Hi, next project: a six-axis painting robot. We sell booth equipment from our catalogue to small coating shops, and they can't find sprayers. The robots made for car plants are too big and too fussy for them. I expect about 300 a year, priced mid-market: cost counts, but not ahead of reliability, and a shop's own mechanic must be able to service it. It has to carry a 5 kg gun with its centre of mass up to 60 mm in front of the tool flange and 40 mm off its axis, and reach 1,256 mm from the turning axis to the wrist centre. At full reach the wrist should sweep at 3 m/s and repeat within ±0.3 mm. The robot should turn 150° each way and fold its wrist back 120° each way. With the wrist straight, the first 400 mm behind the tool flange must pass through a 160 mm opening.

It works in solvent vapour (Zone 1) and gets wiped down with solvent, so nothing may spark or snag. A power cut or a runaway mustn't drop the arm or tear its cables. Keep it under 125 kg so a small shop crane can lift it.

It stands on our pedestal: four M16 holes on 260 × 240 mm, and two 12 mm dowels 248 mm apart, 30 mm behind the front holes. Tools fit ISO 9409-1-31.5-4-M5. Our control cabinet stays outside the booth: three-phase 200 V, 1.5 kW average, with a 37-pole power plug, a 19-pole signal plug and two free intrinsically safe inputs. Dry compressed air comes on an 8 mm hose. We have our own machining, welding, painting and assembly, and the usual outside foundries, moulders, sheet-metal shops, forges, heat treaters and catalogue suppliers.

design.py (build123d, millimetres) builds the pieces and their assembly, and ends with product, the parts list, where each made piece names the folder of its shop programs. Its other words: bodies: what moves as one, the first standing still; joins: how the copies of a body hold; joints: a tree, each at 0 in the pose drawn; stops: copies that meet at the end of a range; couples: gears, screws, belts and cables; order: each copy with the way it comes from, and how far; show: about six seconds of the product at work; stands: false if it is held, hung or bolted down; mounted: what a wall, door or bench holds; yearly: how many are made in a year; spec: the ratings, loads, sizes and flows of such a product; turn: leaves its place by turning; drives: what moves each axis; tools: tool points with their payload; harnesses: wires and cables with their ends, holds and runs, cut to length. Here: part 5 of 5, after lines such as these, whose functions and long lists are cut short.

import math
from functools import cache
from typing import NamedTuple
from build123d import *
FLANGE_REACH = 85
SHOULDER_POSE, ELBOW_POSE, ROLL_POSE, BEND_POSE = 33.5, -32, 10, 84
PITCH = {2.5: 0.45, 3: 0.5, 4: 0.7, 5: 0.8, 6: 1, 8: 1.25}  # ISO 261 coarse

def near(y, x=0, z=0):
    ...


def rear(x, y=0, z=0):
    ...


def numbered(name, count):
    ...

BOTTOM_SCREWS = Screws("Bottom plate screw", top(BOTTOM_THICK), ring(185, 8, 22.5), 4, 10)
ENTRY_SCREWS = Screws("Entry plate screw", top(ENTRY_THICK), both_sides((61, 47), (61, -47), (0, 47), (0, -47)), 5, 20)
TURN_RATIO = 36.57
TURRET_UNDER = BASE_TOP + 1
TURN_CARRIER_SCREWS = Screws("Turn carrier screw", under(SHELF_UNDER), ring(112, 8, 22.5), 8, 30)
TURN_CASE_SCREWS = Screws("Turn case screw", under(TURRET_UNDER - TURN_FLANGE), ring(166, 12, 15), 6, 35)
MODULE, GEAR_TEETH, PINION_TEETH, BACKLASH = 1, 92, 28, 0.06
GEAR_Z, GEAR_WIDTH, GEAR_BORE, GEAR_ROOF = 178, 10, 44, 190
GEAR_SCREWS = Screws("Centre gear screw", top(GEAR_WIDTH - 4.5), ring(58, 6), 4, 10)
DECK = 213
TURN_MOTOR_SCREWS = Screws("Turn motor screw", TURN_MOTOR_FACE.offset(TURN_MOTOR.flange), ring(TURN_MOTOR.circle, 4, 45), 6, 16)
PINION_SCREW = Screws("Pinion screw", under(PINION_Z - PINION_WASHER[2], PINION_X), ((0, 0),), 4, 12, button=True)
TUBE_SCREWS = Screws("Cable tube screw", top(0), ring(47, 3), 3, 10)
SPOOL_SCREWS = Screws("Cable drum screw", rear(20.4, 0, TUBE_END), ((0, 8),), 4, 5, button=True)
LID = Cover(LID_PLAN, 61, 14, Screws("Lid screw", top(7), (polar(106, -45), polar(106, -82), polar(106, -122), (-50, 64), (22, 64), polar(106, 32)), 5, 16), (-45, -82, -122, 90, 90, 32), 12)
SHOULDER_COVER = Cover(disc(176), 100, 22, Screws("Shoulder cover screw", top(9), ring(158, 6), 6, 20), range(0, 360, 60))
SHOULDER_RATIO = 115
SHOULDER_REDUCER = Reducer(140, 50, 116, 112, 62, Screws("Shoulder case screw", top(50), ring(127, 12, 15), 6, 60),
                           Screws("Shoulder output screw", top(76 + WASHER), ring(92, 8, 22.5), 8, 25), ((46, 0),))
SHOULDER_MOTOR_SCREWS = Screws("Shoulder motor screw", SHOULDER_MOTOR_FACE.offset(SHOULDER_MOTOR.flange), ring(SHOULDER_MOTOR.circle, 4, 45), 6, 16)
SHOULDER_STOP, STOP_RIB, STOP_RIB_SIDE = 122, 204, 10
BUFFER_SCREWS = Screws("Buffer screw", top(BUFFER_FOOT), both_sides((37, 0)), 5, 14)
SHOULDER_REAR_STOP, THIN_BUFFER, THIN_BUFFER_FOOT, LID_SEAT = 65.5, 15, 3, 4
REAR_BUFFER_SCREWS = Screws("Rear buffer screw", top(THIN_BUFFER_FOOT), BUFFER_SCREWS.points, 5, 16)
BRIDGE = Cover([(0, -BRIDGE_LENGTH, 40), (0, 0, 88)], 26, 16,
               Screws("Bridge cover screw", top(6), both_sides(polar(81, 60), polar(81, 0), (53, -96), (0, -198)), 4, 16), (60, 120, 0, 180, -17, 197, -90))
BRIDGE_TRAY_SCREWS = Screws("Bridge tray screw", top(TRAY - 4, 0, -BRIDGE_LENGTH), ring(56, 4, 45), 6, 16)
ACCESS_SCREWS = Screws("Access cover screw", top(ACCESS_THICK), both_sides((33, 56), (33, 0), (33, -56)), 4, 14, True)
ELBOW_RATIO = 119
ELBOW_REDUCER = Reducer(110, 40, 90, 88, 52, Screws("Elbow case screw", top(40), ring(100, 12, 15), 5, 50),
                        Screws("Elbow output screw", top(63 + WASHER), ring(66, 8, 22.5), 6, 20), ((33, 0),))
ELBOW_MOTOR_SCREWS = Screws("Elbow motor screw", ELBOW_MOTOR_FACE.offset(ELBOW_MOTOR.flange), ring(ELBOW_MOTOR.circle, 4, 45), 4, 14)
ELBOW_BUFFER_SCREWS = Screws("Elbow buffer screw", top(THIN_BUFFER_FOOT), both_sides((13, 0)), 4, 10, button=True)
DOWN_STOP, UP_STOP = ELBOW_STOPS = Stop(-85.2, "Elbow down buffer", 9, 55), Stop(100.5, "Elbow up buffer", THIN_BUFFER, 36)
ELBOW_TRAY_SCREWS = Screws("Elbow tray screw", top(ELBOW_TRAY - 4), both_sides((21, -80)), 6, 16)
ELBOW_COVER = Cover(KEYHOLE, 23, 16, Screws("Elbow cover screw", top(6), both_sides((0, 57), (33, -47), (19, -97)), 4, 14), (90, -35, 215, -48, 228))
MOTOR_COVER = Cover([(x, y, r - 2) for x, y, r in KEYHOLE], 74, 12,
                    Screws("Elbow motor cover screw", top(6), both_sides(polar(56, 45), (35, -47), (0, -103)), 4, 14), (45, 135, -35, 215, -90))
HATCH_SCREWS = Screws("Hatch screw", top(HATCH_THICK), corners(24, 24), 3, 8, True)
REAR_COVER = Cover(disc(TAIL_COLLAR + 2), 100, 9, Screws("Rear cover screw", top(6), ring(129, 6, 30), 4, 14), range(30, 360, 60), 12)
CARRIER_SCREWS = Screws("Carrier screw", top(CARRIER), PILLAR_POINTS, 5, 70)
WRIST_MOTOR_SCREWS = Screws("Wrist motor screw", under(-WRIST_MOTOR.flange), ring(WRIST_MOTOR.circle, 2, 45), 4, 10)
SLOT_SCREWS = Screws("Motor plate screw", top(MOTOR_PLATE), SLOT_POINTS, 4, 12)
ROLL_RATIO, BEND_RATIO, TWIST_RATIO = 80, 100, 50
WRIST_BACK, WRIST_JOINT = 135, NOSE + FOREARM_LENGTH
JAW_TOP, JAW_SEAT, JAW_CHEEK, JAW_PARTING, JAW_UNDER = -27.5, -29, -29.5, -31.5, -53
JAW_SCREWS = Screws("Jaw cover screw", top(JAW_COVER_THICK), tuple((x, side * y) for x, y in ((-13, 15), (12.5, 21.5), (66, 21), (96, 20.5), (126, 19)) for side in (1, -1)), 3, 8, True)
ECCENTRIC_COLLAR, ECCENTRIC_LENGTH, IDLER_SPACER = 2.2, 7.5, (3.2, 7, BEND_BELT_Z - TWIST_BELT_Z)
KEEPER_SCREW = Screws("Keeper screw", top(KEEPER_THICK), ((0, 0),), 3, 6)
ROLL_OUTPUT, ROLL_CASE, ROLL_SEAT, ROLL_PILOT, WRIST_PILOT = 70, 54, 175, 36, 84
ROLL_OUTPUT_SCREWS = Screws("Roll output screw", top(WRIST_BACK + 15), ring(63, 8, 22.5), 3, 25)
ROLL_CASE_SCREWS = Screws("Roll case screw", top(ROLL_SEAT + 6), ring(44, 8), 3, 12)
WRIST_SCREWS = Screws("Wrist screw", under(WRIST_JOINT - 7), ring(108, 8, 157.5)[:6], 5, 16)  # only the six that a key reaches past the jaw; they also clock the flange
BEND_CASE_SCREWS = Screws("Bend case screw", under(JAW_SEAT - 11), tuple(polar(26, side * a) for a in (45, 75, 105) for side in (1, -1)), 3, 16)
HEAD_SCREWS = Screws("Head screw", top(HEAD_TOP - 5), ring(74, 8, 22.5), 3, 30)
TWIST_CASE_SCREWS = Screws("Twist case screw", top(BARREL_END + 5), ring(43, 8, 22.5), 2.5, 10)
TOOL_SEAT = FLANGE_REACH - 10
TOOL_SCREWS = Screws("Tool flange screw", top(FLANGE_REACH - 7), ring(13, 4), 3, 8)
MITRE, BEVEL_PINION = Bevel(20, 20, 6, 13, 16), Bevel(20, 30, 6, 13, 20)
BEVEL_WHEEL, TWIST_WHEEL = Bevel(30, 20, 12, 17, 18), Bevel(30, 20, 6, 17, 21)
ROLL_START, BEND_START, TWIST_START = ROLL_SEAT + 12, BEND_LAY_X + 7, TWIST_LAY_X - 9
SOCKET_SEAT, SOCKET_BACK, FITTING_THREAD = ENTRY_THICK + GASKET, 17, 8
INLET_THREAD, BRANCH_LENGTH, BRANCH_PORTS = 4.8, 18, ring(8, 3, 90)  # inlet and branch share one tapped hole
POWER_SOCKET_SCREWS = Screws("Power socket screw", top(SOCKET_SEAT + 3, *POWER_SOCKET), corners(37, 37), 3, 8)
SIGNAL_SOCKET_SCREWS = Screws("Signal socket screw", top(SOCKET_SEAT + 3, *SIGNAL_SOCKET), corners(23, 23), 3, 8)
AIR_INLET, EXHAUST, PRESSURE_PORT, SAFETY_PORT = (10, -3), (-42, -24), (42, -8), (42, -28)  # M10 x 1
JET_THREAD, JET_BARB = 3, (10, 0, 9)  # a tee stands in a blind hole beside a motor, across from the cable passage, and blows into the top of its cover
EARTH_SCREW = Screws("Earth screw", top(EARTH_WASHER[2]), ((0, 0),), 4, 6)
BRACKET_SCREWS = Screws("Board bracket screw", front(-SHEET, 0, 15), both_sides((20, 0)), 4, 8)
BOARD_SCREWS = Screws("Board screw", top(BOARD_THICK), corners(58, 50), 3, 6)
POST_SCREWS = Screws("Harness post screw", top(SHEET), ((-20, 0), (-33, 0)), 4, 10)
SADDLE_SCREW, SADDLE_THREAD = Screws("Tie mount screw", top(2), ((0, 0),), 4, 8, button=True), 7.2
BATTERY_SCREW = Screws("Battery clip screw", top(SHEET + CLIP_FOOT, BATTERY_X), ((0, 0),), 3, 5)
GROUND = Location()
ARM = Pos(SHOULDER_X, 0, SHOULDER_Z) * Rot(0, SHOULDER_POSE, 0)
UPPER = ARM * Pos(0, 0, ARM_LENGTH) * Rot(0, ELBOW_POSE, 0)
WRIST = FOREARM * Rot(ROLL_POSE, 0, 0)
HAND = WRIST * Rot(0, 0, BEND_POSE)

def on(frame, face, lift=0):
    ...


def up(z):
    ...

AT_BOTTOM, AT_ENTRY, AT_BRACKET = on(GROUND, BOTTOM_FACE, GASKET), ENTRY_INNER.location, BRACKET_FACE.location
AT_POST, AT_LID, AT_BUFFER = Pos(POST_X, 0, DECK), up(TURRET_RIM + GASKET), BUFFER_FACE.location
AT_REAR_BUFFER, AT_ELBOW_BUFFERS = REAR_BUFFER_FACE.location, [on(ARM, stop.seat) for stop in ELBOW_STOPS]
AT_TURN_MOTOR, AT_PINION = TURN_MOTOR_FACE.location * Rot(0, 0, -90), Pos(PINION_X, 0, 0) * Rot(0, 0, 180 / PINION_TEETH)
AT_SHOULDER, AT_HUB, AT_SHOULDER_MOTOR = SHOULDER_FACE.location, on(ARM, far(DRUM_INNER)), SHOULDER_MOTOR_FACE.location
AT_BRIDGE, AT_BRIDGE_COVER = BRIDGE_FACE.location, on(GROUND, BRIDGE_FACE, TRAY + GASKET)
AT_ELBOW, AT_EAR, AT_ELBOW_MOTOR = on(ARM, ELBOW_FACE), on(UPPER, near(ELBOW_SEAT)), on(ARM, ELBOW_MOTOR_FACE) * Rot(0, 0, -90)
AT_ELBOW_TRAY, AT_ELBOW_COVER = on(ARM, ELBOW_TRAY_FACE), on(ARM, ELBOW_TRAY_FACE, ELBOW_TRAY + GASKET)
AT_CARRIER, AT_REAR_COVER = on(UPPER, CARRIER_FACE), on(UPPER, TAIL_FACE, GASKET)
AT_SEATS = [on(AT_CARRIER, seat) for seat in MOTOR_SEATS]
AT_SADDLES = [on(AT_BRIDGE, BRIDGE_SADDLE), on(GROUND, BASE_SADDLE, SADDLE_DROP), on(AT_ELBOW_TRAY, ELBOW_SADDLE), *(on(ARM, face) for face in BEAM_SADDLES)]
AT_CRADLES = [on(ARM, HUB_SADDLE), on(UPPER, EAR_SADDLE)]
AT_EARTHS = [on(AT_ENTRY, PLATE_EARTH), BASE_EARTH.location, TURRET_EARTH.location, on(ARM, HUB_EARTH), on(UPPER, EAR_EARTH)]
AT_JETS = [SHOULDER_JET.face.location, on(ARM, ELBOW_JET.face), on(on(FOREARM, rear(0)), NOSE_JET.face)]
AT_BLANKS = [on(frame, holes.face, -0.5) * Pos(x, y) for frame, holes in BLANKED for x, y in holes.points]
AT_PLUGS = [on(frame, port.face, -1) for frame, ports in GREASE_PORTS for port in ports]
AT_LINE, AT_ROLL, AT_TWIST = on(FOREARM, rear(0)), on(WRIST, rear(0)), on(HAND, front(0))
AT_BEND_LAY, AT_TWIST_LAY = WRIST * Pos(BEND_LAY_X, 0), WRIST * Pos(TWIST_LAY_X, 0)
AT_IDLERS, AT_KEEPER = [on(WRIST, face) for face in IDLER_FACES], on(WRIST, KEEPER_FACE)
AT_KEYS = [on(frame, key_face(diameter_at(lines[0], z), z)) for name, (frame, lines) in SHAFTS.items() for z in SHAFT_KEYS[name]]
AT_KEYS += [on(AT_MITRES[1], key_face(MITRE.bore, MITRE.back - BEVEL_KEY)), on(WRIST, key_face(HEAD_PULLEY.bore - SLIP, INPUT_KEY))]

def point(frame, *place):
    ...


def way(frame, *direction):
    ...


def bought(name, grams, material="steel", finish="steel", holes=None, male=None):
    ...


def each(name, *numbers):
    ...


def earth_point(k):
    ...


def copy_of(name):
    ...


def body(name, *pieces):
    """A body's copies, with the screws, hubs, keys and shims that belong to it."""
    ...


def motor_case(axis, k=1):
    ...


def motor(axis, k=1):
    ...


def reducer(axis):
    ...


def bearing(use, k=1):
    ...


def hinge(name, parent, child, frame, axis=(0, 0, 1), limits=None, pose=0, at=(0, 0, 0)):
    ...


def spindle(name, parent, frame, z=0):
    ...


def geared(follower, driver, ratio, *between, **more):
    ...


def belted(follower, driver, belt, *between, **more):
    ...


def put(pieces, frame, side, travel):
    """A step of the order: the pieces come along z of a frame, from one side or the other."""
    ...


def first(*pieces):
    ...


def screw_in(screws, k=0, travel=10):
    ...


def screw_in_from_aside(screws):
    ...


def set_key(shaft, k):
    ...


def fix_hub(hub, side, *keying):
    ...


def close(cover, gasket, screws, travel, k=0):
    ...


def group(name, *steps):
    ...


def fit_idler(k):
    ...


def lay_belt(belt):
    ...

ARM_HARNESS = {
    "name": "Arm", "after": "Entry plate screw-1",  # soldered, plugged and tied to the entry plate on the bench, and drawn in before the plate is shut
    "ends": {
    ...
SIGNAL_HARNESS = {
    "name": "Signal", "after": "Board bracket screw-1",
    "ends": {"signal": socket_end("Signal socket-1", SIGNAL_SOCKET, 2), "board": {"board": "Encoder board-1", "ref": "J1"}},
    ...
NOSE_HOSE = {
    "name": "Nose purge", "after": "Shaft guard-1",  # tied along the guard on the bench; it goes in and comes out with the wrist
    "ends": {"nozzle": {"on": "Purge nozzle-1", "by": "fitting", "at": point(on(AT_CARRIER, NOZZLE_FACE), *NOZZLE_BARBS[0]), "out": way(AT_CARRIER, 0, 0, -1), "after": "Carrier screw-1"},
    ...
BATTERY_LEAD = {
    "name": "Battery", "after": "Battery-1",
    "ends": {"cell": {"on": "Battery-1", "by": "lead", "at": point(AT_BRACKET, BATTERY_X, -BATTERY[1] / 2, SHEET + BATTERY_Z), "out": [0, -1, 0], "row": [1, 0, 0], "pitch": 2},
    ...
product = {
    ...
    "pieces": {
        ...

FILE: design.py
        "Air inlet": bought("push fitting M10 x 1 for 8 mm tube", 14, "brass", "nickel", male=(10, 1, INLET_THREAD)),
        "Air branch": bought("branch push fitting M10 x 1 for three 4 mm tubes", 18, "brass", "nickel", male=(10, 1, INLET_THREAD)),
        "Purge nozzle": bought("barbed Y fitting M5 for two 4 mm tubes, with 1.2 mm orifice in the stud", 5, "brass", "brass", male=(5, PITCH[5], 5)),
        "Purge tee": bought("barbed run tee M3 for 4 mm tube", 3, "brass", "brass", male=(3, PITCH[3], JET_THREAD)),
        "Exhaust valve": bought("purge exhaust valve M10 x 1, opens at 0.04 MPa, with flow switch 24 V 0.1 A and M8 socket", 45, "brass", "brass", male=(10, 1, FITTING_THREAD)),
        "Safety valve": bought("relief valve M10 x 1, opens at 0.06 MPa", 25, "brass", "brass", male=(10, 1, FITTING_THREAD)),
        "Pressure switch": bought("differential pressure switch M10 x 1, 24 V 0.1 A, with M8 socket", 30, "brass", "brass", male=(10, 1, FITTING_THREAD)),
        "Battery": bought("lithium primary cell ER14505 3.6 V 2.4 Ah with lead and fuse", 19, finish="#6a3fa0 plastic"),
        "Battery clip": bought("nylon clip for 14.5 mm cell", 2, "PA6", "white plastic"),
    },
    "bodies": {
        **body("base", "Base"),
        **body("turret", "Turret", *each("Grease plug", 2, 3, 11), "Passage plug", *each("Blanking plug", 3, 4), *earth_point(3), "Shoulder buffer", "Shoulder rear buffer", "Purge tee-1",
               "Turn reducer case", "Cable tube", "Cable drum", "Turn shaft seal",
               *motor_case("Turn"), "Harness post", "Lid gasket", "Turret lid", "Shoulder shaft seal", *motor_case("Shoulder"),
               "Shoulder gasket", "Shoulder cover", "Shoulder reducer case", "Dowel-1", "Diamond pin-2", "Bridge port gasket", "Bridge tray", "Bridge seal", "Bridge gasket", "Bridge cover", "Tie mount-1", "Tie mount screw-1"),
        **body("lower arm", "Lower arm", "Shoulder reducer output", *numbered("Shoulder washer", 8), "Dowel-2", *each("Diamond pin", 3, 5), *each("Grease plug", 4, 5), *earth_point(4), "Purge tee-2",
               "Shoulder sleeve", "Shoulder seal", "Access gasket", "Access cover", "Elbow shaft seal", *motor_case("Elbow"), "Elbow motor gasket",
               "Elbow motor cover", "Elbow reducer case", "Elbow port gasket", "Elbow tray", "Elbow tray seal", "Elbow gasket", "Elbow cover", "Elbow down buffer", "Elbow up buffer",
               *each("Tie mount", 3, 4, 5), "Coil mount-1", *each("Tie mount screw", 3, 4, 5, 6)),
        **body("upper arm", "Upper arm", "Elbow reducer output", *numbered("Elbow washer", 8), "Diamond pin-4", "Grease plug-6", "Purge tee-3", "Blanking plug-5", *earth_point(5), "Shaft guard",
               "Elbow sleeve", "Elbow seal", "Coil mount-2", "Tie mount screw-7", *numbered("Hatch gasket", 2), *numbered("Hatch", 2),
               *numbered("Pillar", 3), "Motor carrier", "Purge nozzle", "Carrier bearing outer", *numbered("Motor plate", 3), *numbered("Motor belt", 3), *motor_case("Wrist", 1), *motor_case("Wrist", 2),
               *motor_case("Wrist", 3), "Rear gasket", "Rear cover", "Wrist flange", "Wrist O-ring", "Roll seal", "Roll reducer case"),
        **body("wrist", "Wrist body", "Roll reducer output", "Wheel bearing outer", *numbered("Lay bearing outer", 2), "Bearing keeper", "Bend belt", "Twist belt", "Jaw gasket", "Jaw cover", "Bend reducer case",
               "Prow bearing outer", "Tube seal ring", "Bend tube seal", *numbered("Lay seal ring", 2), *numbered("Lay seal", 2), "Input housing", "Input seal", "Input bearing outer-1",
               *each("Grease plug", 7, 8), "Idler spacer", *numbered("Idler eccentric", 2), *numbered("Idler bearing inner", 2)),
        **body("head", "Head", "Bend reducer output", "Input bearing outer-2", *each("Grease plug", 9, 10), "Twist reducer case"),
        **body("flange", "Tool flange", "Flange dowel", "Twist reducer output"),
        **body("centre gear", "Centre gear", "Turn reducer input"),
        **body("turn rotor", "Turn motor rotor", "Turn pinion", "Pinion washer"),
        **body("shoulder rotor", "Shoulder motor rotor", "Shoulder reducer input"),
        **body("elbow rotor", "Elbow motor rotor", "Elbow reducer input"),
        **body("roll tube", "Roll tube", "Roll coupling", "Roll reducer input", "Carrier bearing inner", "Tube bearing outer"),
        **body("roll rotor", "Wrist motor rotor-1"),
        **body("bend input", "Bend reducer input", "Head pulley", "Key-14", *numbered("Input bearing inner", 2), *numbered("Cross bearing outer", 2), "Inner shaft seal-2"),
        **body("bend lay shaft", "Bend lay shaft", "Lay bearing inner-1"),
        **body("bend tube", "Bend tube", "Bevel wheel", "Wheel shim", "Tube steady", "Inner shaft seal-1", "Wheel bearing inner", "Tube bearing inner", "Shaft bearing outer-1", "Shaft bearing outer-2"),
        **body("bend rotor", "Wrist motor rotor-2"),
        **body("twist input", "Twist reducer input", "Key-13"),
        **body("cross shaft", "Cross shaft", "Thrust ring", *numbered("Cross bearing inner", 2)),
        **body("twist lay shaft", "Twist lay shaft", "Lay bearing inner-2"),
        **body("twist shaft", "Twist shaft", *numbered("Thrust sleeve", 2), *numbered("Shaft steady", 2), "Prow bearing inner", "Shaft bearing inner-1", "Shaft bearing inner-2"),
        **body("twist rotor", "Wrist motor rotor-3"),
        **body("bend idler", "Idler bearing outer-1"),
        **body("twist idler", "Idler bearing outer-2"),
    },
    # Seals (0.2 to 0.3 over their bores), dowels (m6) and the stop's pad are drawn at nominal size, and the standoffs clinch into the sheet
    # What is glued is set in retaining compound, and parts warm on the bench. The wrist leaves the arm by screws alone.
    "joins": [[copy_of(a), copy_of(b), "press"] for a, b in [
        ("Turn seal", "Base"), ("Cable tube seal", "Base"), ("Turn shaft seal", "Turret"), ("Shoulder shaft seal", "Turret"), ("Bridge seal", "Bridge tray"),
        ("Shoulder seal", "Lower arm"), ("Elbow shaft seal", "Lower arm"), ("Elbow tray seal", "Elbow tray"), ("Elbow seal", "Upper arm"), ("Roll seal", "Wrist flange"),
        ("Shoulder sleeve", "Lower arm"), ("Elbow sleeve", "Upper arm"), ("Stop pad", "Stop post"), ("Flange dowel", "Tool flange"),
        ("Dowel-1", "Turret"), ("Dowel-2", "Lower arm"), *zip(numbered("Diamond pin", 5), ("Base", "Turret", "Lower arm", "Upper arm", "Lower arm")),
        ("Carrier bearing inner", "Roll tube"), ("Tube bearing inner", "Bend tube"), ("Wheel bearing inner", "Bend tube"),
        ("Lay bearing inner-1", "Bend lay shaft"), ("Lay bearing inner-2", "Twist lay shaft"), ("Shaft bearing outer-1", "Bend tube"), ("Shaft bearing outer-2", "Bend tube"),
        *((piece, "Bend reducer input") for piece in (*numbered("Cross bearing outer", 2), *numbered("Input bearing inner", 2), "Inner shaft seal-2")),
        *((piece, "Twist shaft") for piece in ("Prow bearing inner", *numbered("Shaft steady", 2))), ("Tube steady", "Bend tube"), ("Inner shaft seal-1", "Bend tube"),
        ("Bend tube seal", "Tube seal ring"), ("Input seal", "Input housing"), *zip(numbered("Lay seal", 2), numbered("Lay seal ring", 2)),
        *zip(numbered("Idler bearing inner", 2), numbered("Idler eccentric", 2)),
        *((standoff, "Board bracket") for standoff in numbered("Standoff", 4)),
    ]] + [[copy_of(a), copy_of(b), "glue"] for a, b in [
        ("Stop post", "Base"), ("Shaft guard", "Wrist flange"), ("Lay bearing outer-1", "Wrist body"), ("Lay bearing outer-2", "Wrist body"),
        ("Roll coupling", "Roll reducer input"), ("Roll coupling", "Roll tube"), ("Lay seal ring-1", "Wrist body"), ("Lay seal ring-2", "Wrist body"),
        ("Bevel wheel", "Bend tube"), ("Thrust sleeve-2", "Twist shaft"), ("Head pulley", "Bend reducer input"),
    ]] + [["Battery-1", "Battery clip-1", "clamp"]],
    "joints": [
        hinge("turn", "base", "turret", up(TURRET_UNDER), limits=(-170, 170)),
        hinge("shoulder", "turret", "lower arm", ARM, (0, -1, 0), (-65, 120), -SHOULDER_POSE),
        hinge("elbow", "lower arm", "upper arm", UPPER, (0, -1, 0), (-100, 85), -ELBOW_POSE),
        hinge("roll", "upper arm", "wrist", WRIST, (1, 0, 0), (-190, 190), ROLL_POSE, (WRIST_JOINT, 0, 0)),
        hinge("bend", "wrist", "head", HAND, (0, 0, 1), (-145, 145), BEND_POSE),
        hinge("twist", "head", "flange", AT_TWIST, limits=(-360, 360), at=(0, 0, TOOL_SEAT)),
        spindle("centre gear", "turret", GROUND, GEAR_Z), spindle("turn rotor", "turret", AT_PINION, DECK),
        spindle("shoulder rotor", "turret", AT_SHOULDER_MOTOR), spindle("elbow rotor", "lower arm", AT_ELBOW),
        spindle("roll tube", "upper arm", AT_LINE, ROLL_SEAT), spindle("roll rotor", "upper arm", AT_SEATS[0]),
        spindle("bend input", "wrist", WRIST, JAW_TOP), spindle("bend lay shaft", "wrist", AT_BEND_LAY, JAW_TOP),
        spindle("bend tube", "wrist", AT_ROLL, WRIST_BACK), spindle("bend rotor", "upper arm", AT_SEATS[1]),
        spindle("twist input", "head", AT_TWIST, MITRE.back), spindle("cross shaft", "head", WRIST, JAW_TOP), spindle("twist lay shaft", "wrist", AT_TWIST_LAY, JAW_TOP),
        spindle("twist shaft", "wrist", AT_ROLL, BEND_START), spindle("twist rotor", "upper arm", AT_SEATS[2]),
        spindle("bend idler", "wrist", AT_IDLERS[0], ECCENTRIC_COLLAR), spindle("twist idler", "wrist", AT_IDLERS[1], ECCENTRIC_COLLAR),
    ],
    "stops": [
        {"joint": "shoulder", "at": SHOULDER_POSE + SHOULDER_STOP, "between": ["Lower arm-1", "Shoulder buffer-1"]},
        {"joint": "shoulder", "at": SHOULDER_POSE - SHOULDER_REAR_STOP, "between": ["Lower arm-1", "Shoulder rear buffer-1"]},
        *({"joint": "elbow", "at": ELBOW_POSE - stop.angle, "between": ["Upper arm-1", f"{stop.buffer}-1"]} for stop in ELBOW_STOPS),
    ],
    # Each wrist train follows its own axis only; the bend motor also turns with roll, and the twist motor with roll and bend
    "couples": [
        geared("centre gear", "turn", TURN_RATIO, "Turn reducer input", "Turn reducer carrier", unit=True),
        geared("turn rotor", "centre gear", -GEAR_TEETH / PINION_TEETH, "Turn pinion", "Centre gear"),
        geared("shoulder rotor", "shoulder", -SHOULDER_RATIO, "Shoulder reducer input", "Shoulder reducer output", unit=True),
        geared("elbow rotor", "elbow", -ELBOW_RATIO, "Elbow reducer input", "Elbow reducer output", unit=True),
        geared("roll tube", "roll", -ROLL_RATIO, "Roll reducer input", "Roll reducer output", unit=True),
        belted("roll rotor", "roll tube", "Motor belt-1", "Motor pulley-1", "Roll pulley"),
        geared("bend input", "bend", -BEND_RATIO, "Bend reducer input", "Bend reducer output", unit=True),
        belted("bend lay shaft", "bend input", "Bend belt", "Lay pulley-1", "Head pulley"),
        geared("bend tube", "bend lay shaft", BEVEL_PINION.teeth / BEVEL_WHEEL.teeth, "Bevel wheel", "Bevel pinion"),
        belted("bend rotor", "bend tube", "Motor belt-2", "Motor pulley-2", "Bend pulley"),
        geared("twist input", "twist", -TWIST_RATIO, "Twist reducer input", "Twist reducer output", unit=True),
        geared("cross shaft", "twist input", 1, "Mitre gear-1", "Mitre gear-2"),
        belted("twist lay shaft", "cross shaft", "Twist belt", "Lay pulley-2", "Cross pulley"),
        geared("twist shaft", "twist lay shaft", BEVEL_PINION.teeth / TWIST_WHEEL.teeth, "Twist wheel", "Bevel pinion-2"),
        belted("twist rotor", "twist shaft", "Motor belt-3", "Motor pulley-3", "Twist pulley"),
        belted("bend idler", "bend input", "Bend belt", "Idler bearing outer-1", "Head pulley", crossed=True),
        belted("twist idler", "cross shaft", "Twist belt", "Idler bearing outer-2", "Cross pulley", crossed=True),
    ],
    "drives": [
        {"joint": "turn", "by": ["Turn motor stator-1", "Turn motor rotor-1"], "rated": 230, "peak": 660, "speed": 185, "brake": True},
        {"joint": "shoulder", "by": ["Shoulder motor stator-1", "Shoulder motor rotor-1"], "rated": 268, "peak": 670, "speed": 185, "brake": True},
        {"joint": "elbow", "by": ["Elbow motor stator-1", "Elbow motor rotor-1"], "rated": 120, "peak": 244, "speed": 185, "brake": True},
        {"joint": "roll", "by": ["Wrist motor stator-1", "Wrist motor rotor-1"], "rated": 10, "peak": 30, "speed": 360, "brake": True},
        {"joint": "bend", "by": ["Wrist motor stator-2", "Wrist motor rotor-2"], "rated": 10, "peak": 30, "speed": 410, "brake": True, "with": "roll"},
        {"joint": "twist", "by": ["Wrist motor stator-3", "Wrist motor rotor-3"], "rated": 3.5, "peak": 8.3, "speed": 500, "brake": True, "with": "bend"},
    ],
    "harnesses": [ARM_HARNESS, SIGNAL_HARNESS, NOSE_HOSE, BATTERY_LEAD],
    "tools": [{"on": "Tool flange-1", "at": point(AT_TWIST, 0, 0, FLANGE_REACH), "payload_kg": 5}],
    "order": [
        first("Base"), put("Turn seal", GROUND, 1, 20), put("Diamond pin-1", GROUND, 1, 60), put("Stop post", GROUND, 1, 40), put("Stop pad", GROUND, 1, 20),
        group("turn reducer", first(*reducer("Turn")), put("Centre gear", GROUND, 1, 20), screw_in(GEAR_SCREWS)),
        group("turret", first("Turret"), put("Cable tube", GROUND, -1, 50), screw_in(TUBE_SCREWS), put("@turn reducer", GROUND, -1, 120), screw_in(TURN_CASE_SCREWS)),
        put("@turret", GROUND, 1, 120), screw_in(TURN_CARRIER_SCREWS), put("Cable tube seal", GROUND, -1, 110), put("Turn shaft seal", GROUND, 1, 90),
        group("turn motor", first(*motor("Turn")), put("Turn pinion", GROUND, -1, 40), put("Pinion washer", GROUND, -1, 10), screw_in(PINION_SCREW)),
        put("@turn motor", GROUND, 1, 120), screw_in(TURN_MOTOR_SCREWS), put("Harness post", GROUND, 1, 80), screw_in(POST_SCREWS),
        put("Passage plug", GROUND, 1, 15), put("Shoulder buffer", AT_BUFFER, 1, 20), screw_in(BUFFER_SCREWS),

        put("Shoulder shaft seal", AT_SHOULDER_MOTOR, 1, 60), put(reducer("Shoulder"), AT_SHOULDER, 1, 120), screw_in(SHOULDER_REDUCER.case_screws),
        put("Purge tee-1", AT_JETS[0], 1, 60), put(motor("Shoulder"), AT_SHOULDER_MOTOR, 1, 90), screw_in(SHOULDER_MOTOR_SCREWS),
        group("lower arm", first("Lower arm"), put("Shoulder sleeve", AT_HUB, 1, 20), put(["Dowel-2", "Diamond pin-5"], AT_ELBOW_TRAY, 1, 20),
              put("Shoulder seal", AT_HUB, -1, 20), put("Diamond pin-3", AT_HUB, -1, 80), put("Elbow shaft seal", AT_ELBOW_MOTOR, 1, 60)),
        put("@lower arm", AT_HUB, 1, 150), put(numbered("Shoulder washer", 8), AT_HUB, 1, 50), screw_in(SHOULDER_REDUCER.output_screws),
        put(["Dowel-1", "Diamond pin-2"], AT_BRIDGE, 1, 20), put("Bridge port gasket", AT_BRIDGE, 1, 50),
        group("bridge tray", first("Bridge tray"), put("Bridge seal", AT_BRIDGE, -1, 20)), put("@bridge tray", AT_BRIDGE, 1, 50), screw_in(BRIDGE_TRAY_SCREWS),

        *(step for k, place in enumerate(AT_ELBOW_BUFFERS) for step in (put(ELBOW_STOPS[k].buffer, place, 1, 20), screw_in(ELBOW_BUFFER_SCREWS, k, 20))),
        put(reducer("Elbow"), AT_ELBOW, 1, 110), screw_in(ELBOW_REDUCER.case_screws),
        put("Purge tee-2", AT_JETS[1], 1, 60), put(motor("Elbow"), AT_ELBOW_MOTOR, 1, 90), screw_in(ELBOW_MOTOR_SCREWS),
        group("upper arm", first("Upper arm"), put("Elbow sleeve", AT_EAR, 1, 20), put("Elbow seal", AT_EAR, -1, 20), put("Diamond pin-4", AT_EAR, -1, 40)),
        put("@upper arm", AT_EAR, 1, 150), put(numbered("Elbow washer", 8), AT_EAR, 1, 50), screw_in(ELBOW_REDUCER.output_screws), put("Elbow port gasket", AT_ELBOW_TRAY, 1, 30),
        group("elbow tray", first("Elbow tray"), put("Elbow tray seal", AT_ELBOW_TRAY, -1, 20)), put("@elbow tray", AT_ELBOW_TRAY, 1, 30), screw_in(ELBOW_TRAY_SCREWS),
        put("Mount standoff", GROUND, -1, 100),
        *(step for k, (mount, place) in enumerate(zip(numbered("Tie mount", 5) + numbered("Coil mount", 2), AT_SADDLES + AT_CRADLES))
          for step in (put(mount, place, 1, 100), screw_in(SADDLE_SCREW, k, 100))),
        *(step for k in range(1, 5) for step in (put(f"Earth washer-{k + 1}", AT_EARTHS[k], 1, 100), screw_in(EARTH_SCREW, k, 100))),

        put("Cable drum", GROUND, -1, 100), screw_in(SPOOL_SCREWS),

        group("twist shaft", first("Twist shaft"), put("Shaft steady-1", AT_ROLL, -1, 270), put("Shaft steady-2", AT_ROLL, 1, 220), put("Thrust sleeve-2", AT_ROLL, -1, 90)),
        group("tube seal", first("Tube seal ring"), put("Bend tube seal", AT_ROLL, 1, 10)),
        group("inner shafts", first("Bend tube"), put("@tube seal", AT_ROLL, -1, 30), put(bearing("Wheel"), AT_ROLL, -1, 30), put(bearing("Shaft", 1), AT_ROLL, -1, 10),
              put("Wheel shim", AT_ROLL, -1, 30), set_key("bend tube", 0), put("Bevel wheel", AT_ROLL, -1, 30), put("@twist shaft", AT_ROLL, 1, 650),
              put(bearing("Shaft", 2), AT_ROLL, 1, 20), put("Inner shaft seal-1", AT_ROLL, 1, 20), put("Thrust sleeve-1", AT_ROLL, -1, 60),
              *fix_hub("Twist wheel-1", -1, set_key("twist shaft", 0)), put(bearing("Prow"), AT_ROLL, -1, 10)),
        *(group(f"lay seal {k}", first(f"Lay seal ring-{k}"), put(f"Lay seal-{k}", WRIST, -1, 10)) for k in (1, 2)),
        *(group(shaft, first(shaft.capitalize()), put(bearing("Lay", k), WRIST, -1, 35), put(f"@lay seal {k}", WRIST, -1, 30), *fix_hub(f"Lay pulley-{k}", -1, set_key(shaft, 0)),
                *fix_hub(f"Bevel pinion-{k}", -1, set_key(shaft, 1))) for k, shaft in enumerate(("bend lay shaft", "twist lay shaft"), 1)),
        group("cross shaft", first("Cross shaft"), *fix_hub("Mitre gear-1", -1, set_key("cross shaft", 1))),
        group("input housing", first("Input housing"), put("Input seal", WRIST, 1, 10)),
        group("bend reducer", first(*reducer("Bend")), put(bearing("Input", 1), WRIST, -1, 20), put(bearing("Input", 2), WRIST, 1, 20), put("@input housing", WRIST, -1, 20),
              put("Key-14", AT_KEYS[13], 1, 10), put("Head pulley", WRIST, -1, 20), put(bearing("Cross", 2), WRIST, 1, 20), put("@cross shaft", WRIST, 1, 50),
              put("Inner shaft seal-2", WRIST, -1, 20), put(bearing("Cross", 1), WRIST, -1, 20), put("Thrust ring", WRIST, -1, 20), *fix_hub("Cross pulley-1", 1, set_key("cross shaft", 0))),
        group("twist reducer", first(*reducer("Twist")), *fix_hub("Mitre gear-2", -1, put("Key-13", AT_KEYS[12], 1, 10))),
        group("tool flange", first("Tool flange"), put("Flange dowel", AT_TWIST, -1, 10)),  # pressed down to an anvil in the recess; it then slides into the reducer's output
        group("roll tube", first("Roll tube"), put(bearing("Carrier"), AT_LINE, 1, 30), set_key("roll tube", 0), put("Roll coupling", AT_LINE, -1, 30)),
        group("wrist flange", first("Wrist flange"), put("Roll seal", AT_LINE, -1, 10)),
        *(group(f"idler {k}", first(f"Idler eccentric-{k}"), put(bearing("Idler", k), WRIST, -1, 10)) for k in (1, 2)),
        group("wrist", first("Wrist body"), put("@inner shafts", AT_ROLL, 1, 70), put("@bend lay shaft", WRIST, -1, 50), put("@twist lay shaft", WRIST, -1, 50),
              {**put("Bearing keeper", AT_KEEPER, 1, 25), "turn": {"at": point(AT_KEEPER, 0, 0, 0), "axis": way(AT_KEEPER), "angle": 90}}, screw_in(KEEPER_SCREW),
              put("@bend reducer", WRIST, 1, 30), screw_in(BEND_CASE_SCREWS),
              lay_belt("Bend belt"), *fit_idler(0), lay_belt("Twist belt"), put("Idler spacer", WRIST, -1, 25), *fit_idler(1),
              put("Head", HAND, 1, 40), screw_in(HEAD_SCREWS), put("@twist reducer", AT_TWIST, 1, 70), screw_in(TWIST_CASE_SCREWS), put("@tool flange", AT_TWIST, 1, 10), screw_in(TOOL_SCREWS),
              put(reducer("Roll"), AT_ROLL, 1, 580), screw_in(ROLL_OUTPUT_SCREWS), put("@wrist flange", AT_LINE, 1, 580), screw_in(ROLL_CASE_SCREWS),
              put("Purge tee-3", AT_LINE, 1, 10), put("Tube steady", AT_LINE, 1, 310),
              put("@roll tube", AT_LINE, 1, 540), put(bearing("Tube"), AT_LINE, 1, 30), put("Shaft guard", AT_LINE, 1, 540), put("Wrist O-ring", AT_LINE, 1, 570)),
        put("@wrist", AT_LINE, -1, 570), *screw_in_from_aside(WRIST_SCREWS), *close("Jaw cover", "Jaw gasket", JAW_SCREWS, 10),

        *(group(f"wrist motor {k}", first(*motor("Wrist", k)), put(f"Motor plate-{k}", AT_CARRIER, 1, 40), screw_in(WRIST_MOTOR_SCREWS, k - 1), *fix_hub(f"Motor pulley-{k}", 1))
          for k in (1, 2, 3)),
        group("motor carrier", first("Motor carrier"), put("Purge nozzle", AT_CARRIER, -1, 20),
              *(step for k, seat in enumerate(AT_SEATS) for step in (put(f"@wrist motor {k + 1}", on(seat, rear(0)), 1, 50), screw_in(SLOT_SCREWS, k)))),
        put(numbered("Pillar", 3), AT_CARRIER, 1, 20), put("@motor carrier", AT_CARRIER, 1, 140), screw_in(CARRIER_SCREWS),
        *fix_hub("Roll pulley-1", -1, set_key("roll tube", 1)), lay_belt("Motor belt-1"), *fix_hub("Bend pulley-1", -1, set_key("bend tube", 1)), lay_belt("Motor belt-2"),
        *fix_hub("Twist pulley-1", -1, set_key("twist shaft", 1)), lay_belt("Motor belt-3"),

        group("board bracket", first("Board bracket"), put(numbered("Standoff", 4), GROUND, -1, 15), put("Encoder board", GROUND, 1, 20), screw_in(BOARD_SCREWS),
              put("Battery clip", GROUND, 1, 40), screw_in(BATTERY_SCREW)),
        group("entry plate", first("Entry plate"), put(["Power socket gasket", "Signal socket gasket"], AT_ENTRY, 1, 10),
              put(["Power socket", "Signal socket", "Air inlet", "Exhaust valve", "Safety valve", "Pressure switch"], AT_ENTRY, 1, 30), screw_in(POWER_SOCKET_SCREWS),
              screw_in(SIGNAL_SOCKET_SCREWS), put(["Air branch", "Earth washer"], AT_ENTRY, -1, 20), screw_in(EARTH_SCREW), put("@board bracket", AT_ENTRY, -1, 40), screw_in(BRACKET_SCREWS),
              put("Battery", on(GROUND, near(0)), 1, 70)),
        *close("@entry plate", "Entry gasket", ENTRY_SCREWS, 130),

        *(put(f"Blanking plug-{k + 1}", place, 1, 100) for k, place in enumerate(AT_BLANKS)),
        *(put(f"Grease plug-{k + 1}", place, 1, 12) for k, place in enumerate(AT_PLUGS)),
        *close("Bottom plate", "Bottom gasket", BOTTOM_SCREWS, 20), *close("Turret lid", "Lid gasket", LID.screws, 60),
        put("Shoulder rear buffer", AT_REAR_BUFFER, 1, 20), screw_in(REAR_BUFFER_SCREWS, travel=15),
        *close("Shoulder cover", "Shoulder gasket", SHOULDER_COVER.screws, 100), *close("Bridge cover", "Bridge gasket", BRIDGE.screws, 40),
        *close("Access cover", "Access gasket", ACCESS_SCREWS, 20), *close("Elbow motor cover", "Elbow motor gasket", MOTOR_COVER.screws, 80),
        *close("Elbow cover", "Elbow gasket", ELBOW_COVER.screws, 30), *close("Rear cover", "Rear gasket", REAR_COVER.screws, 100),
        *close("Hatch-1", "Hatch gasket-1", HATCH_SCREWS, 10), *close("Hatch-2", "Hatch gasket-2", HATCH_SCREWS, 10, 1),
    ],
    "show": [
        {"move": {"turn": -35, "shoulder": 55, "elbow": -50, "roll": -ROLL_POSE, "bend": 35 - BEND_POSE, "twist": 0}, "seconds": 1.3},
        {"move": {"turn": 35, "bend": -35 - BEND_POSE}, "seconds": 1},
        {"move": {"shoulder": 65, "elbow": -35, "roll": 25, "bend": -42 - BEND_POSE, "twist": 180}, "seconds": 0.6},
        {"move": {"turn": -35, "roll": -45, "bend": 42 - BEND_POSE}, "seconds": 1},
        {"move": {"shoulder": 78, "elbow": -105, "roll": 25, "twist": -180}, "seconds": 1},
        {"move": {"turn": 35, "roll": -45, "bend": -42 - BEND_POSE}, "seconds": 0.9},
        {"move": {"turn": 0, "shoulder": 0, "elbow": 0, "roll": 0, "bend": 0, "twist": 0}, "seconds": 1.3},
    ],
    "stands": False,
    "mounted": ["Base-1"],
    "spec": {"grams": 110000, "volts": 200, "watts": 1500, "mates": [["Tool flange-1", "PCD 31.5"]],
             "loads": [{"on": "Tool flange-1", "newtons": 50, "way": [0, 0, -1], "at": point(AT_TWIST, 0, 0, FLANGE_REACH)}],
             "flows": [{"of": "air", "bar": 0.3, "in": point(AT_JETS[2], JET_BARB[0] + 3, 0, JET_BARB[2]), "out": point(AT_ENTRY, *EXHAUST, 3)}]},  # from the farthest jet on
}
